We fit survey sensors and drop loads to lifting drones, each one for a particular customer's work. We need a heavy-lift folding drone with six rotors and skid gear, delivered with motors, power and flight control.

1. Volume: 60 a year.
2. Payload: 10 kg. Our load has a base of 250 × 150 × 5 mm with four M4 threads on a 230 × 132 mm rectangle, and a housing of 200 × 150 × 115 mm on top of the base.
3. Take-off mass with full load: under 25 kg, where stricter flight rules begin.
4. Full thrust: 106 N a rotor, for gusts.
5. Hover with full load: at least 7 minutes.
6. Supply: 44.4 V nominal, to suit our chargers.
7. If a battery fails in flight, the craft must still be able to land with its load.
8. Width in flight: at most 2.0 m over the propellers.
9. Folded, it stands on its own gear within 700 × 700 mm and 650 mm high, propellers on, to go in a van.
10. One person folds it, unfolds it and changes batteries without tools.
11. Landing: 3 g with full load, on grass.
12. Field use: dust, wet grass, and a light shower on the way home.
13. The crew can stop all motors both from the craft and from the transmitter.
14. Works cost: at most €6,500 without batteries.
15. The maker is a small machining shop. It can't machine carbon sheet, and there is no money for moulds or dies.

# The design

**What the load and the van ask for**

I take 12.1 kg for the craft with its batteries, so it takes off at 22.1 kg. That is 217 N, or 36 N a rotor in hover. The cases that size the structure are:

- Full thrust: 106 N at the end of each arm.
- Landing at 3 g: 294 N from the load on its tray, and 22.1 × 9.81 × 3 / 4 = 163 N on each leg.
- Full speed, 6,290 rpm: the pull of the blades on their pivots.

**Where the size comes from**

| Choice | Taken | Rejected, and why |
|---|---|---|
| Propeller | 584 mm (23 inch) | 508 mm: ideal hover power rises by 584/508 = 1.15, and 8 minutes become 7.0, with no margin. 660 mm: the rotor centres must move out by about 76 mm, and the craft would be 2.04 m wide |
| Fold | Down, 90° | Sideways: at 90° the arms' ends stand √(186² + 482²) = 517 mm from the middle, over 1 m across; turned further, they hit the next hinge, 186 mm away. Up: over 1 m high |
| Batteries | Two in parallel, under the hub | One large pack: its failure drops the craft. On the tray: they take the load's place |
| Tray | Clamped to the four legs | Own hangers from the hub: more pieces for the same job |
| Hub | Two flat plates on six hinge blocks | Moulded shell: needs a mould |

The pivots are 530 mm above the ground and the folded arms clear it by 51 mm. The hub's height follows from this. Opposite motors are 1,245 mm apart, and neighbouring propellers pass with about 33 mm between their tips.

**Lift and current**

At 36 N a 584 mm rotor needs 268 W in theory, so six need 1.6 kW. At 60 % overall efficiency that is 2.7 kW, or 60 A at 44.4 V. Two 5 Ah packs, used to 80 %, give 10 × 0.8 / 60 h = 8 minutes.

The motor drives the propeller directly. It gives 2.9 N m at its peak and 1.4 N m continuously. Torque follows thrust, so hover takes 2.9 × 36/106 = 1.0 N m. Peak current is 58 A, which an 80 A controller covers.

**A hinge that thrust cannot unlock**

Thrust puts 106 × 0.439 = 46.5 N m on the hinge. The arm socket's heel presses this on a steel shim about 15 mm behind the pivot, with about 3.1 kN. The lock pin is unloaded in flight. At rest the arm's weight presses on it with roughly 250 N, so it slides back easily only when someone holds the arm up. A screwed sleeve over the joint would also need no tool, but six of them take time and one can be left half tight.

The pivot bolt has a 6 mm shoulder. Half the load, 1.6 kN, acts 5 mm from the cheek's middle and bends it to about 380 MPa. A 4 mm bolt would see about 1,270 MPa, above the yield of class 12.9.

The block spreads the moment between the plates, whose middles are 35.5 mm apart: 46.5 / 0.0355 = 1.3 kN in each plate, over six M3 screws.

The arm is a 25 × 23 mm carbon tube. At the socket's mouth it carries 106 × 402.5 = 42.7 N m on 435 mm³, which is 98 MPa.

**Blades that fold and still pull 2 kN**

A 36 g blade with its centre about 134 mm from the axis pulls 0.036 × 0.134 × 659² = 2.1 kN. An 8 mm sleeve, seated in both hub and bar, takes this in double shear at 29 MPa. The M4 screw only clamps. Acetal washers let the blade swing, and a wave washer gives friction. Foam holders keep the stowed blades still.

In the motor, the shaft's head takes the cap's lift. An end screw and washer pass it through two 6900 bearings to a lip in the base.

**Legs, tray and one clamp for both**

The legs are 22 × 20 mm carbon tubes splayed by 20°. Landing at 3 g bends each one below the tray by 163 × 103.5 = 16.9 N m; on 331 mm³ that is 51 MPa.

The same slit socket clamps a leg under the hub and again under the tray. The cost aim settles this: one set of fixtures serves eight places. Under the tray each clamp must hold 294 / 4 / cos 20° = 78 N along the leg. An M3 screw at 0.6 N m pulls about 1 kN, which gives 2 × 1,000 × 0.15 = 300 N, less what closing the slit takes. Under the hub, where grip alone keeps a leg from pulling out, full thrust asks 6 × 106 × 10 / 22.1 / 4 / cos 20° = 77 N for the load, and more for the gear. A pull test has to show both, or each leg needs a cross pin.

The tray is 2.5 mm thick. With 294 N at its middle and 294 mm between bolts, it sees 21.6 N m on 114 mm³, or 189 MPa, at its waist. Between tray and battery cradle there is 144 mm for the load.

**Materials and processes at 60 craft a year**

| Pieces | Material | Process, and what it asks |
|---|---|---|
| Hub plates, 2 and 3 mm | aluminium 7075-T6 | Routed from sheet; flat, rounded inside corners |
| Hinge blocks, propeller hubs and bars | aluminium 7075-T6 | Milled; 3.2 mm corners suit a 6 mm cutter |
| Arm sockets | aluminium 7075-T6 | Collar turned, tongue milled |
| Motor mounts, controller cases, leg sockets, skid tees | aluminium 6061-T6 | Milled |
| Motor bases and caps | aluminium 6061-T6 | Turned, then milled or drilled |
| Rotor rings | mild steel S235 | Turned from tube, painted |
| Shafts, lock pins, sleeves | stainless steel 303 | Turned |
| Tray and its brackets | aluminium 7075-T6 | Laser-cut |
| Battery cradle | aluminium 5052-H32 | Laser-cut and bent |
| Board lid, cable guides | ASA | Printed |

Carbon plates would be lighter, but the shop can't cut them. Bought in are the carbon tubes, blades, stators, magnets, bearings, controllers, radios, plugs and packs.

**Leads through a moving joint**

Each arm has two 12 AWG leads and a signal lead inside its tube. They cross the pivot on a saddle of 10 mm radius. A bow on the deck holds 33 mm of slack, of which a fold takes at most 22.5 mm. Each arm has its own 80 A fuse on the power board.

Each pack has its own 180 A plug, worked by thumb, which is also the main switch. Plus and minus run side by side to spare the compass. The flight controller stands on soft gel dampers.

**Building and servicing**

1. Build the motors and balance their bells. Fit each motor to its mount. Plug the loom into the controller and pass it through the mount's neck, then fit the controller case.
2. Draw the loom through the arm. Clamp the mount, and bond and cross-bolt the socket.
3. Screw leg sockets and hinge blocks to the bottom plate, then hang the arms.
4. Fit the electrics, then the top plate.
5. Set the tray on a gauge block, push the legs through up to the plate and clamp them. Then fit the skids with their tees, and clamp those.
6. Calibrate without propellers, then fit them.

A pin holds the packs in their cradle. An arm comes off with its pivot bolt and lock pin, but the top plate and the board's lid must come off first, to unplug its leads.

**Check against the brief**

| Need | Verdict |
|---|---|
| 60 a year | Not shown: no piece made here needs a mould or die, but the shop's hours for 360 arms a year have to be worked out |
| 10 kg load, its base and housing | Met for size: matching tray holes, 144 mm of height for 120, and 237 mm between the legs for the housing's 200. To be tested for weight: in flight the load hangs on the leg clamps, whose grip is unproven |
| Under 25 kg | To be tested: 22.1 kg estimated. The craft is about 1.2 kg over my 10.9 kg budget, and the changes still to come must fit into the 2.9 kg left |
| 106 N a rotor | To be tested: 1.35 kW in theory, 1.9 kW at the shaft |
| 7 minutes | To be tested: 8 estimated |
| 44.4 V | Met: 12 cells of 3.7 V |
| Loss of a battery | Missed if a pack fails short, since no fuse parts the two and it drags the other down. If it fails open, to be tested: the other gives the 60 A of hover, but not full thrust. Each pack needs an ideal diode ahead of the board, so that the sound one can't feed the short; its cooling, and where braking rotors then send their current, have to be worked out |
| 2.0 m wide | Met: 1.82 m |
| Folded size | Met: about 610 × 560 mm for 700 × 700, and 561 mm high for 650 |
| No tools | Met: finger knobs, pull pin, thumb latches; one hand holds an arm up with 8 N, the other draws its pin against about 7 N |
| 3 g landing | To be tested: tray 189 MPa, legs 51 MPa; clamp grip unproven |
| Dust and showers | To be tested: the board has a lid, but the flight controller stands outside it, under two open holes in the top plate that must be plugged, and the motors are open, with only varnish and bearing shields |
| Stopping the motors | Missed when the flight controller hangs, since button and radio both act through it: a cut-off beside it must take the throttle signals away. The button also lies under the hub, where a hand reaches it only beneath running propellers; a safe place for it has to be found |
| €6,500 | Not shown: bought parts and the shop's hours have yet to be costed; served by six equal arms, one socket in eight places and bought tubes |
| Shop's limits | Met: carbon comes as finished blades and as tube, which is only mitred and drilled here |

I accept these weak spots:

- Hinge play of 0.08 mm becomes 0.08 × 439 / 14.5 = 2.4 mm at the motor. Weight takes it up at rest, thrust in flight.
- Heel shims and blade washers are picked by hand.

Three more can hurt someone, so they must change:

- An arm that is let fall strikes its buffer with an estimated 3 kN, enough to crush a finger. Each hinge needs a rotary damper that lets the arm's 250 × 0.0145 = 3.6 N m down slowly; its room and mass have to be worked out.
- No fuse lies between the packs and the board, so a short there can start a fire. Each pack needs its own, close to the case, that carries the 6 × 58 / 2 = 174 A of full thrust, and that doesn't blow in a gust when the other pack has failed and all 348 A are asked of this one. A bolted fuse of that size is about 70 mm long, but a pack's lead runs only 43 mm from the case before its loop begins, so the fuse's place has to be worked out.
- No sensor shows that a lock pin is home, and on a half-seated one the arm can drop when its rotor slows. Since the pin also springs home on a folded arm, switches at each hinge must keep the motors from starting until the arm is up and the pin home; the flight controller has no socket free for their six leads.

I have yet to draw these three changes, the pack diodes, the new stop and the plugs for the top plate's two holes into the model below, and I won't release it until all six are in.

design.py (build123d, millimetres) builds the pieces and their assembly, and ends with product, the parts list, where each made piece names the folder of its shop programs. Its other words: bodies: what moves as one, the first standing still; joins: how the copies of a body hold; joints: a tree, each at 0 in the pose drawn; stops: copies that meet at the end of a range; springs: their two ends; cables: drawn only; order: each copy with the way it comes from, and how far; show: about six seconds of the product at work; carries: the load of its use; yearly: how many are made in a year; spec: the ratings, loads, sizes and flows of such a product; drives: what moves each axis; tools: tool points with their payload; balances: it walks, flies, swims or balances. Part 1 of 3:

FILE: design.py
"""Heavy-lift folding hexacopter: 1245 mm between opposite motors, 23 inch folding propellers, skid gear with a load tray."""
from functools import cache
from math import asin, atan2, ceil, cos, degrees, hypot, radians, sin, sqrt, tan

from build123d import *


# Threads and fits
M3_CLEAR, M4_CLEAR, SUNK_D, LEAD_IN = 3.4, 4.5, 6.8, 0.5
CLAMP_FIT, GLUE_GAP, SPIGOT_FIT, PRESS, RUBBER_PRESS, TAPE_T = 0.1, 0.06, 0.03, 0.035, 0.4, 1
LUG_W, LUG_OUT, LUG_SCREW, LUG_R = 10, 8, 4.5, 3.2  # pinch lug of a collar: width; reach and screw beyond the collar; root radius
SLIT, SAW_D, SAW_PAST, SAW_OFF = 2, 63, 9.5, 22  # the slitting saw stops with its centre past the collar's end and off its axis
RELIEF_AT, RELIEF_TO = 16, 6  # a cross cut frees a leg collar's lug from the solid end: from the mouth, and short of the axis

# Hub
ARMS = 6
HUB_Z, BOTTOM_T, HUB_GAP, TOP_T = 512, 3, 33, 2
DECK_Z = HUB_Z + BOTTOM_T
ROOF_Z = DECK_Z + HUB_GAP
LOBE_TIP, LOBE_R, WAIST = 178, 36, 148.5
WINDOW, WINDOW_R, WINDOW_AT = 28, 4, 99
RAY_W, RAY_FROM, RAY_TO = 7, 25, 70
GRID_D, GRID_FROM, GRID_PITCH = 3.2, 44.5, 26.5
TIE_D, TIE_GRID, SPARE_AT, SPARE_GRID = 2, (38, 28), (103, 72), (20, 30)
BLOCK_ROWS, BLOCK_GAUGE = (137, 153.5, 170), 23
LOBE_CUT = 174.5  # the lower lobes end short of the folded arms

# Folding hinge, about its pivot
PIVOT_AT, PIVOT_UP, PIVOT_D = 186, 15.5, 6
PIVOT_PLAY, PIVOT_HEAD, PIVOT_THREAD = 0.03, (10, 4.5), (5, 9.5)  # ISO 7379 shoulder screw
DIHEDRAL, FOLD, AXIS_UP = 5, 90, 3  # the tube's axis passes above the pivot
BLOCK_W, BLOCK_GAP, BLOCK_BACK, BLOCK_FRONT, NOSE_R = 30, 17, -55, -12.4, 6.2
BLOCK_TOP = HUB_GAP - PIVOT_UP
BLOCK_WINDOW, BLOCK_WINDOW_AT, BLOCK_TAP = (22, 8), (-36, -2), 7.5
BLOCK_WALL, BLOCK_FLOOR, FORK_LEAD, TONGUE_LEAD = 3, 2.5, (2, 0.6), 1.2
HEEL_Z, HEEL_BACK, HEEL_R = -6, -22, 5.2  # the step that takes the thrust
HEEL_SHIM, HEEL_TAP = (9, 16.6, 0.5), 6  # the shim is picked from 0.2 to 0.8 in steps of 0.02, so that the pin just slides home
STEP_Z, STEP_X = HEEL_Z - HEEL_SHIM[2], (HEEL_BACK + BLOCK_FRONT) / 2
CHIN, CHIN_FRONT, PEG, PEG_X = (9, 14, 13.5), -15, (6, 2.5), -45  # chin and peg locate the block in the bottom plate
BUFFER = (5, 14, 10)  # on the chin, 24 below the pivot: it stops the folded arm
LOCK_AT, LOCK_D, LOCK_TRAVEL = (-14.5, 5.5), 5, 6.5  # at home the pin lies against the end of its slot
LOCK_L, LOCK_SLOT, LOCK_PLAY, LOCK_TAP = BLOCK_W + 0.4, LOCK_D + 0.1, 0.02, 10
KNOB_D, KNOB_L, KNOB_RIM, KNOB_WAIST, KNOB_BORE = 8, 9, 2.5, 5.5, 3.2
SPRING_D, SPRING_WIRE, SPRING_COILS, SPRING_SQUEEZE, SPRING_HOLE, SPRING_PLUG = 3, 0.35, 32, 10, 3.3, (4, 5)  # one in each cheek, behind a set screw
SPRING_FROM, SPRING_Y = BLOCK_BACK + SPRING_PLUG[1], (BLOCK_W + BLOCK_GAP) / 4
SPRING_L = LOCK_AT[0] - LOCK_D / 2 - SPRING_FROM
TONGUE_W, TONGUE_GAP, TONGUE_R, TONGUE_TOP, LEDGE_X, CREST_X = 16.8, 10, 18.7, 14, -10.5, -4
TONGUE_KEEL = [(4.5, -7.5), (9.5, -13)]  # the collar's lower rim is cut away, clear of the block
COLLAR_D, COLLAR_FROM, COLLAR_TO, COLLAR_BORE, COLLAR_PIN, COLLAR_SIGHT, SIGHT_D = 30, 6.5, 36.5, 25.1, 22, 17, 2.5
BEAD_D, BEAD_L, BEAD_RUN = 31, 2, 1.5
WIRE_WAY, WIRE_WAY_UP = 22, 1  # passes the loom's plug
POWER_D, SIGNAL_D, MAIN_D, COAX_D = 4, 2.2, 7, 1.8  # 12 AWG, signal lead, 6 AWG, RG178
SADDLE_R, SADDLE_W, SADDLE_SLOPE, SADDLE_EYE, SADDLE_TAIL = 10, 9.75, 22, 6.3, 3.3  # covers both bolts, and bends the leads at three diameters
FAIRLEAD_W, FAIRLEAD_T = 10, 1  # holds the loom in the middle of the channel, above the lock pin

# Arm, along the tube from the pivot
TUBE_D, TUBE_WALL, TUBE_FROM, TUBE_L, TUBE_HOLE = 25, 1, 9.5, 388, 3.2
MOTOR_AT = 439
HOLDER_AT = (204, 208, 212, 229, 170, 215)
HOLDER_W, HOLDER_T, HOLDER_TOP, HOLDER_DIP, HOLDER_R = 96, 20, 74, 2, 8
HOLDER_HIP, HOLDER_FOOT, HOLDER_TOES, HOLDER_THROAT, HOLDER_BORE = 22, -18, (20, 35), 19, 23
HOLDER_SLOT = (31, 14.5)  # as high as the laser needs in this foam
HOLDER_SLOT_AT, HOLDER_STAR, HOLDER_STAR_UP = (20.5, 57), (21, 14), 15

# Motor mount, about the motor's axis; heights from the tube's axis
NECK_D, NECK_FROM, NECK_TO, NECK_PIN, NECK_SCREWS = 31, -81, -36, -63, (-73, -58)
NECK_LUG_W, NECK_SLIT, NECK_SLIT_TO, NECK_RAMP = 12, 2.6, -47, -50
DISH_D, DISH_BOTTOM, DISH_EDGE, DISH_TOP, DISH_BORE, DISH_ROUND, WEB_R = 85, -3, 10, 13, 72, 2, 45
CAN_CLEAR = 79
VENT, VENT_AT, VENT_PITCH, VENTS, VENT_FLOOR = (3.4, 9.5), 39.2, 20, 14, 3
DISH_FLOOR, FOOT_Z, FOOT_ROOF, FOOT_HOLE, AIR_FROM = 7, 6, 2.5, 19, 26
DUCT_D, DUCT_Z, LINER_T = 18, -3, 0.8
PHASE_AT, PHASE_PLUG, PHASE_NOSE, PHASE_PLAY = 28, (7.6, 19), (16, 5, 7), 0.6  # the stator's plug meets the controller as the case goes on
PHASE_GAP = 0.5  # under the plug's shoulder and nose, so that the case seats on its ears alone
ESC, ESC_R, ESC_TROUGH, ESC_PORT = (66, 34, 17), 8, (17, 8.5), 2  # its supply plug lies in a trough
CASE_WALL, CASE_H, CASE_PLAY, CASE_EAR, CASE_NOTCH = 2, 17, 0.5, (8, 3.5), (11, 6)
CASE_L, CASE_W, CASE_R = ESC[0] + 2 * (CASE_PLAY + CASE_WALL), ESC[1] + 2 * (CASE_PLAY + CASE_WALL), ESC_R + CASE_PLAY + CASE_WALL
CASE_X, ESC_Z = NECK_TO + CASE_L / 2, DISH_BOTTOM - CASE_H + CASE_WALL
CASE_SCREWS = [(x, y) for x in (-17, 17) for y in (-23, 23)]
FINS, FIN_T, FIN_PITCH, FIN_H, FIN_FROM, FIN_TO = 6, 1.6, 5, 4, -30, 11
LAMP_D, LAMP_H, LAMP_AT = 21, 11, 23

# Motor
CAN_D, CAN_BORE, CAN_FOOT, CAN_FROM, CAN_TO = 76, 73, 14, 15.5, 33
CAP_RIM, CAP_TOP, SEAT_D, SEAT_TOP = 35, 41, 35, 46
SPOKES, SPOKE_W, CAP_WINDOW, FORK_AT, FORK_R, FORK_WALL, CAP_CORNER = 6, 3.5, (18.5, 35), 33, 7.5, 2, 1.6
FOOT_D, FOOT_TOP, FOOT_PCD, STATOR_STEP, POST_D, POST_TOP = 46, 13, 38, 32, 28, 31.5
BEARING_BORE, BEARING_D, BEARING_W, BEARING_TOP, RACE_IN, RACE_OUT = 10, 22, 6, 30, 13.5, 19  # 6900 bearings
PILOT_D, PILOT_TOP, SHAFT_TAP, WASHER_T = 14, 49, 11, 1.5
BEARING_SEAT, SHAFT_END = BEARING_D + 0.02, FOOT_Z + 0.2  # H7, with retaining compound; the shaft ends short, so that its screw clamps the inner rings
POLES, MAGNET_W, MAGNET_BORE, MAGNET_Z, SPIGOT_BORE = 28, 6.4, 68, (17, 30.5), 70
SLOTS, STATOR_D, STACK_Z, YOKE_D, TOOTH_W, COIL, COIL_W, END_TURN = 24, 67, (17.5, 29.5), 46, 2.6, (23.5, 31.5), 5.6, 2.5
LINKS_Z, DOWEL, DOWEL_AT, DOWEL_Z = STACK_Z[0] - END_TURN - 1, (2, 12), (0, 19), 9  # the dowel clocks the stator and its plug

# Propeller
PROP_D, BLADE_AT, PROP_PCD = 584, 28.5, 23
HUB_D, HUB_TOP, HUB_ARM, POST_Z, BAR_W, BALANCE_AT = 33, 55, 50, 59, 18, 13.5
ROOT_T, ROOT_D = 6, 17
# The wave washer is pressed to within 0.05 of flat, so that the root's faces take the flap moment before its bore does
SHIM_T, SHIM_D, WAVE, WAVE_GAP = 0.5, 16, (16, 8.4, 0.3), 0.35  # each root's two washers are picked from 0.3 to 0.7, so that it lifts by 0.03 to 0.08
SLEEVE_D, SLEEVE_BORE, SLEEVE_FIT, SLEEVE_SEATS = 8, 4.2, 0.02, (2.5, 2)  # the sleeve sits in hub and bar, and takes the blade's pull in shear
BLADE_Z = POST_Z + SHIM_T + ROOT_T / 2
BAR_Z = POST_Z + ROOT_T + 2 * SHIM_T + WAVE_GAP
BAR_T, BAR_EYE, BAR_BOSS, BAR_BOSS_H, BAR_HOLE = 3.5, 22, 13, 2, 6
BAR_WINDOW, BAR_WINDOW_AT, BAR_ARC, BAR_ARC_W, BAR_ARC_SPAN = (10, 13), 13.5, 7.2, 2.7, 50
TOE_IN, STOW_LEAD, BLADE_SECTIONS = 2, 0.7, 20
# from the pivot: station, leading edge, trailing edge, pitch angle, thickness, height of the pitch axis
BLADE_ROWS = [(5, 6, -6, 0, 4.6, 0), (14, 9.5, -10, 8, 4.8, 0), (30, 13, -21, 17, 4.8, -0.5), (48, 14, -30, 19, 4.6, -1), (66, 14, -30, 18, 4.4, -1.5),
              (110, 13.5, -25.5, 14, 3.8, -2.5), (160, 13, -20.5, 11, 3.1, -3), (210, 12, -16, 9, 2.4, -4), (PROP_D / 2 - BLADE_AT, 11.5, -11.5, 7, 1.7, -4.5)]

# Landing gear
LEG_D, LEG_X, LEG_Y, SPLAY, SKID_L = 22, 100, 66.5, 20, 520
FLANGE, FLANGE_R, FLANGE_T, FLANGE_GRID, FLANGE_TAP, FERRULE_D, FERRULE_L = (42, 32), 3, 11, (30, 22), 7, 27, 32
TEE_R, TEE_L, TEE_TOP, TEE_SEAT, TEE_H, TEE_LUG, TEE_SCREW = 14, 28, 15, 14, 40, 24, 20.3
PAD_D, PAD_BORE, PAD_L, PLUG_D, PLUG_OUT, PLUG_IN = 37, 21, 128, 24, 4, 14
SKID_Z = PAD_D / 2
LEG_RUN = (HUB_Z - SKID_Z) / cos(radians(SPLAY))
LEG_L = LEG_RUN - TEE_SEAT
TRAY_Z, TRAY_T, TRAY_L, TRAY_W, TRAY_WAIST, TRAY_FLAT, TRAY_EAR, TRAY_BAY = 306, 2.5, 320, 170, 118, 82, 18, 111
TRAY_HOLE, TRAY_HOLES, TRAY_BOLT = 4.2, [(0, 47), (25, 49), (49, 55), (73, 66), (115, 66)], 147
BRACKET_T, BRACKET_W, BRACKET_OUT, BRACKET_EAR, BRACKET_PLAY = 3, 34, 22, 8, 0.6
BRACKET_X = LEG_X + (HUB_Z - TRAY_Z + BRACKET_T) * tan(radians(SPLAY))

# Electrics in the hub
BOARD_D, BOARD_T, SPACER_D, SPACER_H, PILLAR_H, PILLAR_AT, PILLAR_REAR = 124, 3, 6, 5, 15, 54, (38, 108)
BOARD_TAB = [(25, 50), (25, 66), (43, 98), (43, 116)]  # carries both main sockets, far from the compass
BOARD_Z = DECK_Z + SPACER_H
BOARD_TOP = BOARD_Z + BOARD_T
LID_D, LID_T, LID_TAB, LID_VENT = 145, 1.5, [(29, 50), (29, 66), (46.5, 97), (46.5, 119.5)], 2
LID_Z = BOARD_TOP + PILLAR_H
XT60, XT60_NOSE, GH_AT = (20, 16, 8.2), (13, 6, 7), (-29, -7)
ARM_PLUG, ARM_PLUG_TO, SOCKET_BACK, LID_NOTCH = (25.5, *XT60[1:]), 70, 1.85, 12.5  # XT60PW-F with its XT60 plug on; the lid's notch passes the solder cups
SOCKET_PIN_AT = ARM_PLUG_TO - ARM_PLUG[0] + SOCKET_BACK
SOCKET_GAUGE, SOCKET_HOLE, PRESS_ROWS, PRESS_PITCH, PRESS_HOLE, PRESS_PIN = 7.2, 2.7, (7, 4), 2.54, 1.5, 1.2
MAIN_SOCKET, MAIN_AT, MAIN_PINS, MAIN_GAUGE = (28, 34, 14), (14.5, 121), (93, 110), 12.7  # the second is the first's mirror image, so that their fields cancel
MAIN_PLUG, MAIN_NOSE, LATCH, LATCH_BARB, LATCH_AT = (28, 20, 14), (24, 10, 12), (2, 30, 6), 0.6, 7
LATCH_STEM, LATCH_STEM_AT = (2, 1.2), 6  # the latch rocks on this stem: a thumb on its tail lifts the barb
MAIN_Z = BOARD_TOP + MAIN_SOCKET[2] / 2
PILOT, PILOT_Y, PORT, PORT_UP = (55, 38, 12), -106, (6, 4, 2), 8.5  # the flight controller, within a finger's reach of the hub's open side
DAMPER_D, DAMPER_H, DAMPER_TAP, DAMPER_GRID, SHELF_T, SHELF_RIM = 10, 10, 4, (66, 20), 1.5, 6
SHELF_Z = DECK_Z + DAMPER_H
PILOT_Z = SHELF_Z + SHELF_T + TAPE_T
RECEIVER, RADIO, RADIO_AT = (34, 18, 9), (40, 20, 10), (111, -33)
AERIAL, AERIAL_AT, SMA_D, SMA_HOLE, SMA_BODY, SMA_L, SMA_NUT = (10, 7, 145), (98, 116), 6.35, 6.5, 8, 11, 2  # the aerials hang below the plates, on SMA bulkhead sockets
BUTTON_D, BUTTON_L, BUTTON_NUT, BUTTON_AT = 12, 14, 2.5, (-108, 33)

# Packs in their cradle under the hub
PACK, PACK_Y, PACK_PLAY, PACK_R = (74, 156, 54), 20, 0.5, 4
MAT, MAT_SQUEEZE = (60, 140, 5), 1.5  # the packs slide in under the heads of the plate's screws
PACK_X, PACK_Z = (PACK[0] + PACK_PLAY) / 2, HUB_Z - MAT[2] + MAT_SQUEEZE - PACK[2] / 2
CRADLE_T, CRADLE_R, CRADLE_RAIL, CRADLE_LIP, CRADLE_POST, CRADLE_BOLT, CRADLE_EAR = 1.5, 1.5, 24, (110, 24), 20, 85, 7
CRADLE_POSTS, CRADLE_WINDOW, CRADLE_WINDOWS = (-33, 95), (50, 46), (72, 72)
CRADLE_W, CRADLE_H = 2 * PACK[0] + 4 * PACK_PLAY, HUB_Z - PACK_Z + PACK[2] / 2  # inside, from the floor to the plate
KEEPER_D, KEEPER_PLAY, KEEPER_UP, KEEPER_HEAD = 6, 0.4, 13, (10, 12)
CRADLE_FROM, KEEPER_Y = PACK_Y - PACK[1] / 2 - PACK_PLAY, PACK_Y + PACK[1] / 2 + PACK_PLAY + KEEPER_D / 2
CRADLE_TO = KEEPER_Y + 1.5 * KEEPER_D

# Satellite puck
PUCK_D, PUCK_H, PUCK_LID, PUCK_NUB = 54, 11, 37, 60

UP = (Align.CENTER, Align.CENTER, Align.MIN)
DOWN = (Align.CENTER, Align.CENTER, Align.MAX)
CUT = Mode.SUBTRACT
FLIP = Rot(180, 0, 0)


def polar(r, angle):
    return r * cos(radians(angle)), r * sin(radians(angle))


def turned(point, angle):
    (x, y), (c, s) = point, polar(1, angle)
    return x * c - y * s, x * s + y * c


def corners(w, h, at=(0, 0)):
    return [(at[0] + i * w / 2, at[1] + j * h / 2) for i in (-1, 1) for j in (-1, 1)]


def round_about(points, count=ARMS):
    return [turned(p, 360 * k / count) for k in range(count) for p in points]


def both_ways(points):
    return sorted({(i * x, j * y) for x, y in points for i in (-1, 1) for j in (-1, 1)})


def mirrored(half):
    """An outline from the corners of its right half."""
    return [*half, *((-x, y) for x, y in half[::-1])]


def on_circle(d):
    return round_about([polar(d / 2, 45)], 4)


def section(points):
    """Half the section of a turned piece, from (radius, height) corners."""
    with BuildSketch(Plane.XZ) as half:
        with BuildLine():
            Polyline(*points, close=True)
        make_face()
    return half.sketch


def sharp_corners(sketch):
    ends = [(e @ t, e % t) for e in sketch.edges() for t in (0, 1)]
    ways = {v: [way for at, way in ends if v.distance_to(at) < 1e-4] for v in sketch.vertices()}
    return [v for v, (a, b) in ways.items() if a.cross(b).length > 0.01]


def collar_section(d, lug_w=LUG_W):
    """A collar with its pinch lug toward +x."""
    with BuildSketch() as s:
        Circle(d / 2)
        Rectangle(d / 2 + LUG_OUT, lug_w, align=(Align.MIN, Align.CENTER))
        fillet([v for v in s.vertices() if 0 < v.X < d / 2], LUG_R)
    return s.sketch


def turned_part(points):
    with BuildPart() as p:
        revolve(section(points), Axis.Z)
    return p.part


def bore(d, depth):
    """A blind bore from z = 0 down, with its lead-in."""
    return turned_part([(0, 0), (d / 2 + LEAD_IN, 0), (d / 2, -LEAD_IN), (d / 2, -depth), (0, -depth)])


def plug_nose(size, grip=0):
    """Width, height and length, keyed by two cut corners toward +x; it points along -y."""
    with BuildPart() as p:
        with BuildSketch(Plane.XZ) as s:
            Rectangle(size[0] + grip, size[1] + grip)
            chamfer(s.vertices().group_by(Axis.X)[-1], size[1] / 4)
        extrude(amount=size[2])
        if grip:
            chamfer(p.edges().group_by(Axis.Y)[0], LEAD_IN)
    return p.part


def relief_cut():
    """Across the lug and the near wall of a leg collar whose mouth lies at z = 0."""
    with BuildPart() as p:
        with Locations((RELIEF_TO, 0, -RELIEF_AT)):
            Box(FERRULE_D, FERRULE_D, SLIT, align=(Align.MIN, Align.CENTER, Align.MAX))
    return p.part


def pinch_hole(lug_w=LUG_W):
    """Along z: clear in the upper half of a lug, tapped M3 in the lower."""
    with BuildPart() as p:
        Cylinder(M3_CLEAR / 2, lug_w / 2, align=UP)
        Cylinder(1.5, lug_w / 2, align=DOWN)
    return p.part


# ---------------------------------------------------------------- hub

BLOCK_HOLES = round_about([(r, s * BLOCK_GAUGE / 2) for r in BLOCK_ROWS for s in (-1, 1)])
GRID_HOLES = round_about([polar(GRID_FROM + n * GRID_PITCH, 30) for n in (0, 1)])
TIE_HOLES = round_about(corners(*TIE_GRID, (WINDOW_AT, 0)))
SPINE_HOLES = both_ways([(0, GRID_FROM + n * GRID_PITCH) for n in (2, 3)])
SPARE_HOLES = both_ways(corners(*SPARE_GRID, SPARE_AT))
LEG_HOLES = both_ways(corners(*FLANGE_GRID, (LEG_X, LEG_Y)))
BOARD_HOLES = both_ways([polar(PILLAR_AT, 30)]) + mirrored([PILLAR_REAR])
PEG_HOLES = round_about([(PIVOT_AT + PEG_X, 0)])
DAMPER_HOLES = corners(*DAMPER_GRID, (0, PILOT_Y))
CRADLE_HOLES = mirrored([(CRADLE_BOLT, y) for y in CRADLE_POSTS])
AERIAL_HOLES = mirrored([AERIAL_AT])


def plate_outline():
    """Six round lobes joined by tangent hollows, with a window and a long slot toward each."""
    eye = polar(LOBE_TIP - LOBE_R, 30)
    hollow = (eye[1] ** 2 + (WAIST - eye[0]) ** 2 - LOBE_R ** 2) / (2 * (LOBE_R - WAIST + eye[0]))
    share = LOBE_R / (LOBE_R + hollow)
    x, y = turned((eye[0] + share * (WAIST + hollow - eye[0]), eye[1] * (1 - share)), -30)
    with BuildSketch() as s:
        with BuildLine():
            for k in range(ARMS):
                ThreePointArc(*(turned(p, 60 * k) for p in ((x, y), (LOBE_TIP, 0), (x, -y))))
                ThreePointArc(*(turned(p, 60 * k) for p in ((x, -y), polar(WAIST, 30), turned((x, y), 60))))
        make_face()
        with PolarLocations(WINDOW_AT, ARMS):
            RectangleRounded(WINDOW, WINDOW, WINDOW_R, mode=CUT)
        with PolarLocations((RAY_FROM + RAY_TO) / 2, ARMS):
            SlotOverall(RAY_TO - RAY_FROM, RAY_W, mode=CUT)
        for holes, d in ((BLOCK_HOLES, M3_CLEAR), (GRID_HOLES, GRID_D), (TIE_HOLES, TIE_D)):
            with Locations(*holes):
                Circle(d / 2, mode=CUT)
    return s.sketch


def make_top_plate():
    with BuildPart() as p:
        extrude(plate_outline(), TOP_T, dir=(0, 0, 1))
        with Locations(*SPINE_HOLES):
            Hole(GRID_D / 2)
        with Locations(*SPARE_HOLES):
            Hole(TIE_D / 2)
    return p.part


def make_bottom_plate():
    with BuildPart() as p:
        extrude(plate_outline(), BOTTOM_T, dir=(0, 0, 1))
        with BuildSketch():
            with PolarLocations(LOBE_CUT, ARMS):
                Rectangle(LOBE_R, 2 * LOBE_R, align=(Align.MIN, Align.CENTER))
            with PolarLocations(PIVOT_AT + CHIN_FRONT - CHIN[0] - CLAMP_FIT, ARMS):
                RectangleRounded(2 * CHIN[0], CHIN[1] + CLAMP_FIT, LUG_R, align=(Align.MIN, Align.CENTER))
            for holes, d in ((LEG_HOLES + DAMPER_HOLES, GRID_D), (PEG_HOLES, PEG[0]), (CRADLE_HOLES, M4_CLEAR), (AERIAL_HOLES, SMA_HOLE), ([BUTTON_AT], BUTTON_D + 0.2)):
                with Locations(*holes):
                    Circle(d / 2)
        extrude(amount=BOTTOM_T, mode=CUT)
        with Locations(*BOARD_HOLES), Locations(FLIP):
            CounterSinkHole(GRID_D / 2, SUNK_D / 2, BOTTOM_T, 90)
    return p.part


# ---------------------------------------------------------------- folding hinge

BLOCK_TAPS = [(r - PIVOT_AT, s * BLOCK_GAUGE / 2) for r in BLOCK_ROWS for s in (-1, 1)]


def make_hinge_block():
    nose = turned((NOSE_R, 0), DIHEDRAL)
    brow = (nose[0] - (BLOCK_TOP - nose[1]) * tan(radians(DIHEDRAL)), BLOCK_TOP)
    wall, side_y = BLOCK_BACK + BLOCK_WALL, BLOCK_GAP / 2
    with BuildPart() as p:
        with BuildSketch(Plane.XZ) as side:
            with BuildLine():
                Polyline(nose, brow, (BLOCK_BACK, BLOCK_TOP), (BLOCK_BACK, -PIVOT_UP), (BLOCK_FRONT, -PIVOT_UP), (BLOCK_FRONT, -NOSE_R), (0, -NOSE_R))
                ThreePointArc((0, -NOSE_R), polar(NOSE_R, -45), nose)
            make_face()
            fillet(side.vertices().sort_by_distance((BLOCK_FRONT, -NOSE_R))[0], LUG_R)
            with Locations(BLOCK_WINDOW_AT):
                RectangleRounded(*BLOCK_WINDOW, LUG_R, mode=CUT)
            with Locations((LOCK_AT[0] - LOCK_TRAVEL / 2, LOCK_AT[1] - (LOCK_SLOT - LOCK_D) / 2)):  # the arm's weight holds the pin against its roof
                SlotOverall(LOCK_TRAVEL + LOCK_D, LOCK_SLOT, mode=CUT)
        extrude(amount=BLOCK_W / 2, both=True)
        with BuildSketch(Plane.XY.offset(STEP_Z)) as channel:  # between the cheeks, with a flared mouth
            flare = [(wall, side_y), (NOSE_R - FORK_LEAD[0], side_y), (NOSE_R + FORK_LEAD[0], side_y + 2 * FORK_LEAD[1])]
            Polygon(*[(x, -y) for x, y in flare], *flare[::-1], align=None)
            fillet(channel.vertices().group_by(Axis.X)[0], HEEL_R)
        extrude(amount=BLOCK_TOP - STEP_Z, mode=CUT)
        with BuildSketch(Plane.XY.offset(STEP_Z)):  # the pocket behind the step
            with Locations((wall, 0)):
                RectangleRounded(HEEL_BACK - wall, BLOCK_GAP, HEEL_R, align=(Align.MIN, Align.CENTER))
        extrude(amount=BLOCK_FLOOR - PIVOT_UP - STEP_Z, mode=CUT)
        with Locations((BLOCK_BACK, 0, SADDLE_R - FAIRLEAD_T)):
            Box(2 * HEEL_R, FAIRLEAD_W + 2 * FAIRLEAD_T, BLOCK_TOP, align=UP, mode=CUT)
        with BuildSketch(Plane.XY.offset(-PIVOT_UP)):
            with Locations((CHIN_FRONT, 0)):
                Rectangle(*CHIN[:2], align=(Align.MAX, Align.CENTER))
            fillet(vertices().group_by(Axis.X)[0], LUG_R)
        extrude(amount=-CHIN[2])
        with Locations((PEG_X, 0, -PIVOT_UP)):
            Cylinder((PEG[0] - CLAMP_FIT / 2) / 2, PEG[1], align=DOWN)
        with Locations(Pos(0, BLOCK_W / 2, 0) * Rot(-90, 0, 0)):
            add(bore(PIVOT_D, BLOCK_W), mode=CUT)
        with Locations(Plane.YZ.offset(BLOCK_BACK)), Locations((SPRING_Y, LOCK_AT[1]), (-SPRING_Y, LOCK_AT[1])):
            Cylinder(SPRING_HOLE / 2, LOCK_AT[0] - LOCK_TRAVEL - BLOCK_BACK, align=UP, mode=CUT)
            Cylinder(SPRING_PLUG[0] / 2, SPRING_PLUG[1] + 1, align=UP, mode=CUT)
        with Locations((STEP_X, 0, STEP_Z)):
            Cylinder(1.5, HEEL_TAP, align=DOWN, mode=CUT)
        with Locations(*[(x, y, BLOCK_TOP) for x, y in BLOCK_TAPS]):
            Cylinder(1.5, BLOCK_TAP, align=DOWN, mode=CUT)
        with Locations(*[(x, y, -PIVOT_UP) for x, y in BLOCK_TAPS]):
            Cylinder(1.5, BLOCK_TAP, align=UP, mode=CUT)
    return p.part


COLLAR_PROFILE = [(BEAD_D / 2 - LEAD_IN, COLLAR_TO), (BEAD_D / 2, COLLAR_TO - LEAD_IN), (BEAD_D / 2, COLLAR_TO - BEAD_L), (COLLAR_D / 2, COLLAR_TO - BEAD_L - BEAD_RUN),
                  (COLLAR_D / 2, -TONGUE_R - 1)]


def make_arm_socket():
    """The tongue's heel lies on the block's step. Its ledge is parallel to the lock pin's slot, so that the pin cannot wedge."""
    ledge = LOCK_AT[1] - LOCK_D / 2 - LOCK_PLAY
    heel, sole, toe, instep = (turned(at, -DIHEDRAL) for at in ((-sqrt(TONGUE_R ** 2 - HEEL_Z ** 2), HEEL_Z), (BLOCK_FRONT + 2, HEEL_Z),
                                                                (-sqrt(TONGUE_R ** 2 - ledge ** 2), ledge), (LEDGE_X, ledge)))
    crest, root = (CREST_X, TONGUE_TOP), (COLLAR_FROM, TONGUE_TOP)
    with BuildPart() as p:
        with Locations(Plane.YZ):
            add(turned_part([(0, COLLAR_TO), *COLLAR_PROFILE, (0, -TONGUE_R - 1)]))
        with BuildSketch(Plane.XZ.shift_origin((0, 0, -AXIS_UP))) as side:
            with BuildLine():
                Polyline(heel, sole, *TONGUE_KEEL, (TUBE_FROM, -COLLAR_D), (2 * COLLAR_TO, -COLLAR_D), (2 * COLLAR_TO, COLLAR_D), (COLLAR_FROM, COLLAR_D), root, crest, instep, toe)
                ThreePointArc(toe, (-TONGUE_R, 0), heel)
            make_face()
            fillet([side.vertices().sort_by_distance(at)[0] for at in (TONGUE_KEEL[0], root, crest, instep)], LUG_R)
        extrude(amount=COLLAR_D, both=True, mode=Mode.INTERSECT)
        with BuildSketch():  # two cheeks, chamfered at their tips, with the cable guide between them
            tip = [(COLLAR_FROM, TONGUE_W / 2), (TONGUE_LEAD - TONGUE_R, TONGUE_W / 2), (-TONGUE_R - 1, TONGUE_W / 2 - TONGUE_LEAD - 1)]
            with Locations((COLLAR_FROM, 0)):
                Rectangle(2 * TONGUE_R, 2 * COLLAR_D, align=(Align.MAX, Align.CENTER))
            Polygon(*tip, *[(x, -y) for x, y in tip[::-1]], align=None, mode=CUT)
            with Locations((COLLAR_FROM, 0)):
                Rectangle(2 * TONGUE_R, TONGUE_GAP, align=(Align.MAX, Align.CENTER))
        extrude(amount=COLLAR_D, both=True, mode=CUT)
        with Locations(Plane.YZ.offset(COLLAR_TO)):
            add(bore(COLLAR_BORE, COLLAR_TO - TUBE_FROM), mode=CUT)
        with BuildSketch(Plane.YZ.offset(COLLAR_FROM)):
            with Locations((0, WIRE_WAY_UP)):
                RectangleRounded(TONGUE_GAP, WIRE_WAY, LUG_R)
        extrude(amount=TUBE_FROM - COLLAR_FROM, mode=CUT)
        with Locations(Pos(0, TONGUE_W / 2, -AXIS_UP) * Rot(-90, 0, 0)):
            add(bore(PIVOT_D, TONGUE_W), mode=CUT)
        with Locations(Plane.XZ * Pos(COLLAR_PIN, 0)):
            Hole(TUBE_HOLE / 2)
        with Locations((COLLAR_SIGHT, 0, 0)):
            Cylinder(SIGHT_D / 2, COLLAR_D, align=UP, mode=CUT)
    return p.part


def saddle_line(over):
    """Where a line so far over the cable guide leaves its saddle, and where it levels out above the cross bolt; from the pivot."""
    start, level = polar(SADDLE_R + over, 90 - SADDLE_SLOPE), AXIS_UP + SADDLE_TAIL + over
    return start, (start[0] + (start[1] - level) / tan(radians(SADDLE_SLOPE)), level)


def make_cable_guide():
    """Lies on its side, with the pivot at the origin. Both bolts pass through it; until the pivot bolt is in, it rests on the wire way's floor."""
    start, knee = saddle_line(0)
    back, tail = (-sqrt(SADDLE_R ** 2 - SADDLE_EYE ** 2), -SADDLE_EYE), [(COLLAR_PIN, AXIS_UP + s * SADDLE_TAIL) for s in (-1, 1)]
    with BuildPart() as p:
        with BuildSketch():
            with BuildLine():
                ThreePointArc(start, (-SADDLE_R, 0), back)
                Polyline(back, (0, -SADDLE_EYE), tail[0])
                ThreePointArc(tail[0], (COLLAR_PIN + SADDLE_TAIL, AXIS_UP), tail[1])
                Polyline(tail[1], knee, start)
            make_face()
            fillet(vertices().sort_by_distance(knee)[0], SADDLE_R + POWER_D)
            Circle(PIVOT_D / 2 + 0.2, mode=CUT)
            with Locations((COLLAR_PIN, AXIS_UP)):
                Circle(TUBE_HOLE / 2, mode=CUT)
        extrude(amount=SADDLE_W, dir=(0, 0, 1))
    return p.part


def make_fairlead():
    """Lines the notch in the block's back wall: a flange behind the wall and a lip before it."""
    lined, floor = FAIRLEAD_W + 2 * FAIRLEAD_T, SADDLE_R - FAIRLEAD_T
    with BuildPart() as p:
        for x, long, wide, z in ((-FAIRLEAD_T, FAIRLEAD_T, lined + 3, floor - 2), (0, BLOCK_WALL, lined, floor), (BLOCK_WALL, FAIRLEAD_T, FAIRLEAD_W / 2, floor - 2)):
            with Locations((BLOCK_BACK + x, 0, z)):
                Box(long, wide, BLOCK_TOP - z, align=(Align.MIN, Align.CENTER, Align.MIN))
        with BuildSketch(Plane.YZ.offset(BLOCK_BACK)):
            with Locations((0, SADDLE_R)):
                RectangleRounded(FAIRLEAD_W, BLOCK_TOP, 1, align=(Align.CENTER, Align.MIN))
        extrude(amount=2 * BLOCK_WALL, both=True, mode=CUT)
    return p.part


def make_heel_shim():
    with BuildPart() as p:
        with BuildSketch():
            RectangleRounded(*HEEL_SHIM[:2], 1)
            Circle(GRID_D / 2, mode=CUT)
        extrude(amount=HEEL_SHIM[2])
    return p.part


def make_fold_buffer():
    with BuildPart() as p:
        Box(*BUFFER, align=(Align.MIN, Align.CENTER, Align.MIN))
        fillet(p.edges().filter_by(Axis.X), 1)
    return p.part


def make_pivot_bolt():
    """Its head bears on z = 0; the nut seats on the shoulder and leaves the cheeks free."""
    with BuildPart() as p:
        Cylinder(PIVOT_HEAD[0] / 2, PIVOT_HEAD[1], align=UP)
        Cylinder((PIVOT_D - PIVOT_PLAY) / 2, BLOCK_W, align=DOWN)
        Cylinder(PIVOT_THREAD[0] / 2, BLOCK_W + PIVOT_THREAD[1], align=DOWN)
        chamfer([p.edges().sort_by(Axis.Z)[end] for end in (0, -1)], LEAD_IN)
        chamfer(p.edges().filter_by(GeomType.CIRCLE).filter_by_position(Axis.Z, -BLOCK_W - 0.1, 0.1 - BLOCK_W).sort_by(SortBy.RADIUS)[-1], 0.3)
        with BuildSketch(Plane.XY.offset(PIVOT_HEAD[1])):
            RegularPolygon(1.5, 6, major_radius=False)
        extrude(amount=-2.5, mode=CUT)
    return p.part


def make_lock_knob():
    """A spool that is screwed on the lock pin's end."""
    with BuildPart() as p:
        add(ring(KNOB_D, KNOB_BORE, KNOB_L))
        with Locations((0, 0, KNOB_RIM)):
            add(ring(KNOB_D + 1, KNOB_WAIST, KNOB_L - 2 * KNOB_RIM), mode=CUT)
    return p.part


def make_lock_spring():
    """The room of its coils."""
    return ring(SPRING_D, SPRING_D - 2 * SPRING_WIRE, SPRING_L)


PIN_PROFILE = [(0, 0), (LOCK_D / 2 - 0.3, 0), (LOCK_D / 2, 0.3), (LOCK_D / 2, LOCK_L - 0.3), (LOCK_D / 2 - 0.3, LOCK_L), (0, LOCK_L)]


def make_lock_pin():
    with BuildPart() as p:
        revolve(section(PIN_PROFILE), Axis.Z)
        with Locations((0, 0, 0), (0, 0, LOCK_L - LOCK_TAP)):
            Cylinder(1.5, LOCK_TAP, align=UP, mode=CUT)
    return p.part


# ---------------------------------------------------------------- arm

TUBE_PINS = (COLLAR_PIN - TUBE_FROM, MOTOR_AT + NECK_PIN - TUBE_FROM)


def make_arm_tube():
    with BuildPart() as p:
        with BuildSketch(Plane.YZ):
            Circle(TUBE_D / 2)
            Circle(TUBE_D / 2 - TUBE_WALL, mode=CUT)
        extrude(amount=TUBE_L)
        with Locations(Plane.XZ * Pos(TUBE_PINS[0], 0)):
            Hole(TUBE_HOLE / 2)
        with Locations((TUBE_PINS[1], 0, 0)):
            Cylinder(TUBE_HOLE / 2, TUBE_D, align=UP, mode=CUT)
    return p.part


VENT_ANGLES = [(k - (VENTS - 1) / 2) * VENT_PITCH for k in range(VENTS)]
NECK_BORE = TUBE_FROM + TUBE_L - MOTOR_AT - NECK_FROM
NECK_SCREW_Z = -NECK_D / 2 - LUG_SCREW


def make_motor_mount():
    """A vented dish on a slit neck, with webs between the two; the speed controller's bay lies under the motor's foot."""
    root = sqrt((NECK_D / 2) ** 2 - DISH_EDGE ** 2) - LEAD_IN
    web = (-sqrt((DISH_D / 2 + WEB_R) ** 2 - (root + WEB_R) ** 2), root + WEB_R)
    meet = tuple(v * DISH_D / (DISH_D + 2 * WEB_R) for v in web)
    with BuildPart() as p:
        with BuildSketch(Plane.XY.offset(DISH_BOTTOM)):
            with BuildLine():
                ThreePointArc(meet, (DISH_D / 2, 0), (meet[0], -meet[1]))
                RadiusArc((web[0], root), meet, -WEB_R)
                RadiusArc((web[0], -root), (meet[0], -meet[1]), WEB_R)
                Line((web[0], root), (web[0], -root))
            make_face()
        extrude(amount=DISH_EDGE - DISH_BOTTOM, dir=(0, 0, 1))
        fillet(p.edges().group_by(Axis.Z)[0].filter_by(GeomType.CIRCLE), DISH_ROUND)
        with Locations((0, 0, DISH_EDGE)):
            Cone(DISH_D / 2, DISH_BORE / 2 + 1, DISH_TOP - DISH_EDGE, align=UP)
        extrude(Plane((NECK_FROM, 0, 0), x_dir=(0, 0, -1), z_dir=(1, 0, 0)) * collar_section(NECK_D, NECK_LUG_W), NECK_TO - NECK_FROM, dir=(1, 0, 0))
        with BuildSketch(Plane.XZ):
            keel = -NECK_D / 2 - LUG_OUT
            Polygon((NECK_RAMP, keel), (NECK_TO, keel), (NECK_TO, -NECK_D / 2 - 1.5), align=None)
        extrude(amount=NECK_D / 2, both=True, mode=CUT)
        for d, z in ((CAN_CLEAR, DISH_TOP), (DISH_BORE, DISH_FLOOR), (FOOT_D + 0.1, FOOT_Z), (FOOT_HOLE, DISH_BOTTOM)):
            with Locations((0, 0, z)):
                Cylinder(d / 2, NECK_D, align=UP, mode=CUT)
        with BuildSketch(Plane.XY.offset(VENT_FLOOR)):
            with PolarLocations(VENT_AT, VENTS, VENT_ANGLES[0], VENTS * VENT_PITCH):
                RectangleRounded(*VENT, CAP_CORNER)
        extrude(amount=DISH_TOP - VENT_FLOOR, mode=CUT)
        with BuildSketch(Plane.XY.offset(DISH_BOTTOM)) as air:
            Circle(DISH_BORE / 2 - 1)
            Rectangle(DISH_D, 2 * AIR_FROM, mode=CUT)
            fillet([v for v in air.vertices() if abs(abs(v.Y) - AIR_FROM) < 0.01], LUG_R)
            with Locations((PHASE_AT, 0)):
                RectangleRounded(PHASE_PLUG[0] + PHASE_PLAY, PHASE_PLUG[1] + PHASE_PLAY, LUG_R)
            with Locations(*on_circle(FOOT_PCD)):
                Circle(M4_CLEAR / 2)
            with Locations(*CASE_SCREWS):
                Circle(1.5)
        extrude(amount=DISH_FLOOR - DISH_BOTTOM, mode=CUT)
        with BuildSketch(Plane.XY.offset(DISH_BOTTOM)):
            with Locations((NECK_TO, 0)):
                RectangleRounded(CASE_L - CASE_WALL, CASE_W - 2 * CASE_WALL, ESC_R, align=(Align.MIN, Align.CENTER))
        extrude(amount=FOOT_ROOF - DISH_BOTTOM, mode=CUT)
        with Locations(Plane((NECK_FROM, 0, 0), z_dir=(-1, 0, 0))):
            add(bore(TUBE_D + CLAMP_FIT, NECK_BORE), mode=CUT)
        with BuildSketch(Plane.YZ.offset(NECK_FROM)):
            with Locations((0, DUCT_Z)):
                Circle(DUCT_D / 2)
        extrude(amount=NECK_TO - NECK_FROM + 1, mode=CUT)
        with BuildSketch():
            with Locations((NECK_FROM, 0)):
                SlotOverall(2 * (NECK_SLIT_TO - NECK_FROM), NECK_SLIT)
        extrude(amount=-NECK_D, mode=CUT)
        with Locations(Plane.XZ), Locations(*[(x, NECK_SCREW_Z) for x in NECK_SCREWS]):
            add(pinch_hole(NECK_LUG_W), mode=CUT)
        with Locations((NECK_PIN, 0, 0)):
            Cylinder(1.5, NECK_D, align=UP, mode=CUT)
    return p.part


def make_duct_liner():
    # keeps the loom off the duct's edges; slit, so that it goes on after the plug has passed
    with BuildPart() as p:
        add(ring(DUCT_D + RUBBER_PRESS, DUCT_D - 2 * LINER_T, NECK_TO - NECK_FROM - NECK_BORE))
        Box(DUCT_D, 0.3, DUCT_D, align=(Align.MAX, Align.CENTER, Align.CENTER), mode=CUT)
    return p.part


def make_controller_case():
    """Open at the top, with four ears and a notch toward the tube; finned below."""
    with BuildPart() as p:
        with BuildSketch() as ears:
            with Locations((CASE_X, 0)):
                RectangleRounded(CASE_L, CASE_W, CASE_R)
            with Locations(*[(x, 0) for x, y in CASE_SCREWS[::2]]):
                SlotCenterToCenter(2 * CASE_SCREWS[1][1], CASE_EAR[0], 90)
            fillet(sharp_corners(ears.sketch_local), LUG_R)
            with Locations(*CASE_SCREWS):
                Circle(M3_CLEAR / 2, mode=CUT)
        extrude(amount=-CASE_EAR[1])
        with BuildSketch():
            with Locations((CASE_X, 0)):
                RectangleRounded(CASE_L, CASE_W, CASE_R)
        extrude(amount=-CASE_H)
        with BuildSketch():
            with Locations((CASE_X, 0)):
                RectangleRounded(CASE_L - 2 * CASE_WALL, CASE_W - 2 * CASE_WALL, CASE_R - CASE_WALL)
        extrude(amount=CASE_WALL - CASE_H, mode=CUT)
        with Locations((NECK_TO, 0, 0)):
            Box(4 * CASE_WALL, *CASE_NOTCH, align=DOWN, mode=CUT)
        with BuildSketch(Plane.XY.offset(-CASE_H)):
            with Locations(((FIN_FROM + FIN_TO) / 2, 0)), GridLocations(1, FIN_PITCH, 1, FINS):
                Rectangle(FIN_TO - FIN_FROM, FIN_T)
        extrude(amount=-FIN_H)
        with Locations((LAMP_AT, 0)):  # for the lamp's lead
            Hole(M4_CLEAR / 2)
    return p.part


ESC_TOP = ESC_Z + ESC[2]
SUPPLY_PORT = Pos(ESC_PORT, 0, ESC_TOP - ESC_TROUGH[1] + XT60[2] / 2) * Rot(0, 0, 90)  # where a plug's nose goes in
PHASE_PORT = Pos(PHASE_AT, 0, ESC_TOP) * Rot(0, 0, 90) * Rot(90, 0, 0)


def make_speed_controller():
    with BuildPart() as p:
        with BuildSketch(Plane.XY.offset(ESC_Z)):
            with Locations((CASE_X, 0)):
                RectangleRounded(*ESC[:2], ESC_R)
        extrude(amount=ESC[2])
        with Locations((ESC_PORT, 0, ESC_TOP)):
            Box(ESC[0], *ESC_TROUGH, align=(Align.MAX, Align.CENTER, Align.MAX), mode=CUT)
        for port, nose in ((SUPPLY_PORT, XT60_NOSE), (PHASE_PORT, PHASE_NOSE)):
            with Locations(port):
                add(plug_nose(nose), mode=CUT)
    return p.part


def make_controller_plug():
    with BuildPart() as p:
        Box(XT60[1], XT60[0] - XT60_NOSE[2], XT60[2], align=(Align.CENTER, Align.MIN, Align.CENTER))
        fillet(p.edges().filter_by(Axis.Y), 2)
        add(plug_nose(XT60_NOSE, PRESS))
    return p.part


def make_phase_plug():
    """Potted on the winding's links."""
    with BuildPart() as p:
        with BuildSketch(Plane.XY.offset(ESC_TOP + PHASE_GAP)):
            with Locations((PHASE_AT, 0)):
                RectangleRounded(*PHASE_PLUG, LUG_R)
        extrude(amount=LINKS_Z - ESC_TOP - PHASE_GAP)
        chamfer(p.edges().group_by(Axis.Z)[0], LEAD_IN)
        with Locations(Pos(0, 0, PHASE_GAP) * PHASE_PORT):
            add(plug_nose(PHASE_NOSE, -CLAMP_FIT))
    return p.part


def make_lamp():
    with BuildPart() as p:
        Cylinder(LAMP_D / 2, LAMP_H, align=DOWN)
        fillet(p.edges().sort_by(Axis.Z)[0], LAMP_D / 5)
        with Locations(*[(0, 0, -z) for z in (1.5, 3.5, 5.5)]):
            Torus(LAMP_D / 2, 0.6, mode=CUT)
    return p.part


def make_blade_holder():
    """Lies across the arm: y is up. The star above the bore lets the jaws open over the tube."""
    throat = (HOLDER_THROAT / 2, -sqrt(HOLDER_BORE ** 2 - HOLDER_THROAT ** 2) / 2)
    half = [(HOLDER_W / 2, HOLDER_TOP), (HOLDER_W / 2, HOLDER_HIP), (HOLDER_TOES[1], HOLDER_FOOT), (HOLDER_TOES[0], HOLDER_FOOT), throat]
    with BuildPart() as p:
        with BuildSketch() as s:
            with BuildLine():
                Polyline(*half, *[(-x, y) for x, y in half[::-1]])
                ThreePointArc(half[0], (0, HOLDER_TOP - HOLDER_DIP), (-HOLDER_W / 2, HOLDER_TOP))
            make_face()
            fillet(s.vertices().group_by(Axis.Y)[-1], HOLDER_R)
            Circle(HOLDER_BORE / 2, mode=CUT)
            with Locations((0, HOLDER_STAR_UP)):
                Polygon(*[polar(HOLDER_STAR[k % 2], 22.5 * k) for k in range(9)], (-HOLDER_THROAT / 3, -HOLDER_STAR_UP / 2), (HOLDER_THROAT / 3, -HOLDER_STAR_UP / 2), align=None, mode=CUT)
            with Locations(*[(i * HOLDER_SLOT_AT[0], HOLDER_SLOT_AT[1]) for i in (-1, 1)]):
                RectangleRounded(*HOLDER_SLOT, 1, mode=CUT)
        extrude(amount=HOLDER_T, dir=(0, 0, 1))
    return p.part


# ---------------------------------------------------------------- motor; z is the height above the tube's axis

POST_R = (POST_D - GLUE_GAP) / 2
SPIGOT_R = (CAN_BORE - SPIGOT_FIT) / 2
BASE_PROFILE = [(BEARING_D / 2 + LEAD_IN, FOOT_Z), (FOOT_D / 2 - LEAD_IN, FOOT_Z), (FOOT_D / 2, FOOT_Z + LEAD_IN), (FOOT_D / 2, FOOT_TOP), (STATOR_STEP / 2, FOOT_TOP),
                (STATOR_STEP / 2, STACK_Z[0]), (POST_R, STACK_Z[0]), (POST_R, POST_TOP - LEAD_IN), (POST_R - LEAD_IN, POST_TOP), (RACE_OUT / 2, POST_TOP),
                (RACE_OUT / 2, BEARING_TOP), (BEARING_SEAT / 2, BEARING_TOP), (BEARING_SEAT / 2, FOOT_Z + LEAD_IN)]
SPACER_L, SPACER_OD, SPACER_BORE = BEARING_TOP - FOOT_Z - 2 * BEARING_W, BEARING_D - 0.1, BEARING_BORE + 0.1
SHAFT_PROFILE = [(0, SHAFT_END), (BEARING_BORE / 2 - LEAD_IN, SHAFT_END), (BEARING_BORE / 2, SHAFT_END + LEAD_IN), (BEARING_BORE / 2, CAN_TO - 0.2),
                 ((BEARING_BORE + PRESS) / 2, CAN_TO), ((BEARING_BORE + PRESS) / 2, CAP_TOP), (PILOT_D / 2 - 0.02, CAP_TOP),
                 (PILOT_D / 2 - 0.02, PILOT_TOP - LEAD_IN), (PILOT_D / 2 - LEAD_IN, PILOT_TOP), (0, PILOT_TOP)]
CAP_PROFILE = [(BEARING_BORE / 2, BEARING_TOP), (RACE_IN / 2, BEARING_TOP), (RACE_IN / 2, CAN_TO), (SPIGOT_BORE / 2, CAN_TO), (SPIGOT_BORE / 2, MAGNET_Z[1]),
               (SPIGOT_R - 0.3, MAGNET_Z[1]), (SPIGOT_R, MAGNET_Z[1] + 0.3), (SPIGOT_R, CAN_TO), (CAN_D / 2, CAN_TO), (CAN_D / 2, CAP_RIM), (SEAT_D / 2, CAP_TOP),
               (BEARING_BORE / 2 + LEAD_IN, CAP_TOP), (BEARING_BORE / 2, CAP_TOP - LEAD_IN)]
CAN_PROFILE = [(CAN_BORE / 2 + 0.4, CAN_FROM), (CAN_D / 2, CAN_FROM), (CAN_D / 2, CAN_TO), (CAN_BORE / 2 + 0.4, CAN_TO), (CAN_BORE / 2, CAN_TO - 0.4), (CAN_BORE / 2, CAN_FROM + 0.4)]
END_RING_PROFILE = [(SPIGOT_BORE / 2, CAN_FOOT), (CAN_D / 2, CAN_FOOT), (CAN_D / 2, CAN_FROM), (SPIGOT_R, CAN_FROM), (SPIGOT_R, MAGNET_Z[0] - 0.3),
                    (SPIGOT_R - 0.3, MAGNET_Z[0]), (SPIGOT_BORE / 2, MAGNET_Z[0])]
SEAT_PROFILE = [(PILOT_D / 2 + LEAD_IN, CAP_TOP), (SEAT_D / 2, CAP_TOP), (SEAT_D / 2, SEAT_TOP - 1), (SEAT_D / 2 - 1, SEAT_TOP), (PILOT_D / 2, SEAT_TOP), (PILOT_D / 2, CAP_TOP + LEAD_IN)]

def make_motor_base():
    with BuildPart() as p:
        revolve(section(BASE_PROFILE), Axis.Z)
        with Locations(*[(x, y, FOOT_TOP) for x, y in on_circle(FOOT_PCD)]):
            Hole(2, FOOT_TOP)
        with Locations((*DOWEL_AT, DOWEL_Z)):
            Cylinder(DOWEL[0] / 2, FOOT_TOP - DOWEL_Z, align=UP, mode=CUT)
    return p.part


def make_bearing_spacer():
    return ring(SPACER_OD, RACE_OUT, SPACER_L)


def make_shaft_spacer():
    return ring(RACE_IN, SPACER_BORE, SPACER_L)


def make_motor_shaft():
    """Its press seat lies in the cap's thick hub, and leaves the thin boss free of strain."""
    with BuildPart() as p:
        revolve(section(SHAFT_PROFILE), Axis.Z)
        with Locations((0, 0, SHAFT_END)):
            Cylinder(2, SHAFT_TAP, align=UP, mode=CUT)
    return p.part


def make_shaft_washer():
    return ring(RACE_IN, M4_CLEAR, WASHER_T)


def make_motor_cap():
    """Six spokes, each forked round a small window. The finished bell is balanced to G6.3 with epoxy putty inside this cap's spigot and inside the end ring."""
    with BuildPart() as p:
        revolve(section(CAP_PROFILE), Axis.Z)
        with BuildSketch(Plane.XY.offset(CAN_TO)) as windows:
            Circle(CAP_WINDOW[1] - 0.3)
            Circle(CAP_WINDOW[0], mode=CUT)
            with PolarLocations(FORK_AT, SPOKES, 30):
                Circle(FORK_R + FORK_WALL, mode=CUT)
                Rectangle(FORK_AT, SPOKE_W, align=(Align.MAX, Align.CENTER), mode=CUT)
            with PolarLocations(FORK_AT, SPOKES, 30):
                Circle(FORK_R)
            Circle(CAP_WINDOW[1] - 0.3, mode=Mode.INTERSECT)
            fillet(sharp_corners(windows.sketch_local), CAP_CORNER)
            with Locations(*on_circle(PROP_PCD)):
                Circle(1.5)
        extrude(amount=CAP_TOP - CAN_TO, mode=CUT)
    return p.part


def make_rotor_ring():
    with BuildPart() as p:
        revolve(section(CAN_PROFILE), Axis.Z)
    return p.part


def make_end_ring():
    with BuildPart() as p:
        revolve(section(END_RING_PROFILE), Axis.Z)
    return p.part


def make_magnet_ring():
    """28 arc magnets in their spacing cage."""
    with BuildPart() as p:
        with BuildSketch(Plane.XY.offset(MAGNET_Z[0])):
            Circle(SPIGOT_R)
            Circle(MAGNET_BORE / 2, mode=CUT)
            with PolarLocations(MAGNET_BORE / 2, POLES):
                Rectangle(3, radians(360 / POLES) * MAGNET_BORE / 2 - MAGNET_W, mode=CUT)
        extrude(amount=MAGNET_Z[1] - MAGNET_Z[0])
    return p.part


def make_stator_core():
    with BuildPart() as p:
        with BuildSketch(Plane.XY.offset(STACK_Z[0])):
            Circle(YOKE_D / 2)
            with PolarLocations(COIL[1], SLOTS):
                Rectangle(COIL[1] - YOKE_D / 2 + 1, TOOTH_W, align=(Align.MAX, Align.CENTER))
                Rectangle(STATOR_D / 2 - COIL[1] - 0.2, COIL_W + 1, align=(Align.MIN, Align.CENTER))
            Circle(POST_D / 2, mode=CUT)
            with Locations(DOWEL_AT):
                Circle(DOWEL[0] / 2 + 0.05, mode=CUT)
            for k in range(SPOKES):
                SlotArc(Edge.make_circle((POST_D + YOKE_D) / 4 - 0.5, start_angle=60 * k - 16, end_angle=60 * k + 16), 4, mode=CUT)
        extrude(amount=STACK_Z[1] - STACK_Z[0])
        with Locations(Pos(0, 0, STACK_Z[0]) * Rot(180, 0, 0)):
            add(bore(POST_D, 1), mode=CUT)
    return p.part


def make_stator_winding():
    stack = STACK_Z[1] - STACK_Z[0]
    with BuildPart() as coil:
        with BuildSketch(Plane.YZ.offset(COIL[0])):
            with Locations((0, sum(STACK_Z) / 2)):
                RectangleRounded(COIL_W, stack + 2 * END_TURN, 2.2)
                Rectangle(TOOTH_W, stack, mode=CUT)
        extrude(amount=COIL[1] - COIL[0])
    with BuildPart() as p:
        with PolarLocations(0, SLOTS):
            add(coil.part)
        with Locations((0, 0, LINKS_Z)):  # the links between the coils
            add(ring(2 * PHASE_AT + 3, 2 * PHASE_AT - 3, 1.8))
    return p.part


def make_bearing_inner():
    return ring(13.8, BEARING_BORE, BEARING_W)


def make_bearing_outer():
    """With its shields, which stand 0.3 back."""
    with BuildPart() as p:
        revolve(section([(9.4, 0), (BEARING_D / 2, 0), (BEARING_D / 2, BEARING_W), (9.4, BEARING_W), (9.4, BEARING_W - 0.3), (7, BEARING_W - 0.3), (7, 0.3), (9.4, 0.3)]), Axis.Z)
        chamfer([e for e in p.edges().filter_by(GeomType.CIRCLE) if e.radius > BEARING_D / 2 - 0.1], 0.3)
    return p.part


# ---------------------------------------------------------------- propeller

BLADE_PIVOTS = [(0, BLADE_AT), (0, -BLADE_AT)]
SLEEVE_OD, SLEEVE_L = SLEEVE_D - SLEEVE_FIT, BAR_Z - POST_Z + sum(SLEEVE_SEATS)
BALANCE_HOLES = [(BALANCE_AT, 0), (-BALANCE_AT, 0)]


def make_propeller_seat():
    with BuildPart() as p:
        revolve(section(SEAT_PROFILE), Axis.Z)
        with Locations(*on_circle(PROP_PCD)):
            Hole(M3_CLEAR / 2, SEAT_TOP)
    return p.part


def bar_outline(eye):
    with BuildSketch() as s:
        SlotCenterToCenter(2 * BLADE_AT, BAR_W, 90)
        Circle(eye / 2)
        fillet([v for v in s.vertices() if abs(abs(v.X) - BAR_W / 2) < 0.01 and abs(v.Y) < eye / 2], LUG_R)
    return s.sketch


def make_propeller_hub():
    with BuildPart() as p:
        extrude(Plane.XY.offset(HUB_ARM) * bar_outline(HUB_D), HUB_TOP - HUB_ARM, dir=(0, 0, 1))
        with Locations((0, 0, SEAT_TOP)):
            Cylinder(HUB_D / 2, HUB_ARM - SEAT_TOP, align=UP)
        with Locations(*[(x, y, HUB_TOP) for x, y in BLADE_PIVOTS]):
            Cylinder(BAR_W / 2, POST_Z - HUB_TOP, align=UP)
        with Locations(Pos(0, 0, SEAT_TOP) * Rot(180, 0, 0)):
            add(bore(PILOT_D, HUB_TOP - SEAT_TOP), mode=CUT)
        for holes, d in ((on_circle(PROP_PCD), M3_CLEAR), (BLADE_PIVOTS, 4), (BALANCE_HOLES, TIE_D)):
            with Locations(*holes):
                Hole(d / 2, POST_Z)
        with Locations(*[(x, y, POST_Z) for x, y in BLADE_PIVOTS]):
            add(bore(SLEEVE_D, SLEEVE_SEATS[0]), mode=CUT)
    return p.part


def make_propeller_bar():
    with BuildPart() as p:
        with BuildSketch():
            add(bar_outline(BAR_EYE))
            Circle(BAR_HOLE / 2, mode=CUT)
            with Locations((0, BAR_WINDOW_AT), (0, -BAR_WINDOW_AT)):
                RectangleRounded(*BAR_WINDOW, LUG_R, mode=CUT)
            for a in (0, 180):
                SlotArc(Edge.make_circle(BAR_ARC, start_angle=a - BAR_ARC_SPAN / 2, end_angle=a + BAR_ARC_SPAN / 2), BAR_ARC_W, mode=CUT)
        extrude(amount=BAR_T)
        with Locations(*[(x, y, BAR_T) for x, y in BLADE_PIVOTS]):
            Cylinder(BAR_BOSS / 2, BAR_BOSS_H, align=UP)
            Hole(SLEEVE_BORE / 2)
        with Locations(FLIP), Locations(*BLADE_PIVOTS):
            add(bore(SLEEVE_D, SLEEVE_SEATS[1]), mode=CUT)
    return p.part


def make_blade_sleeve():
    return ring(SLEEVE_OD, SLEEVE_BORE, SLEEVE_L)


def make_blade_washer():
    return ring(SHIM_D, SLEEVE_D + 0.1, SHIM_T)
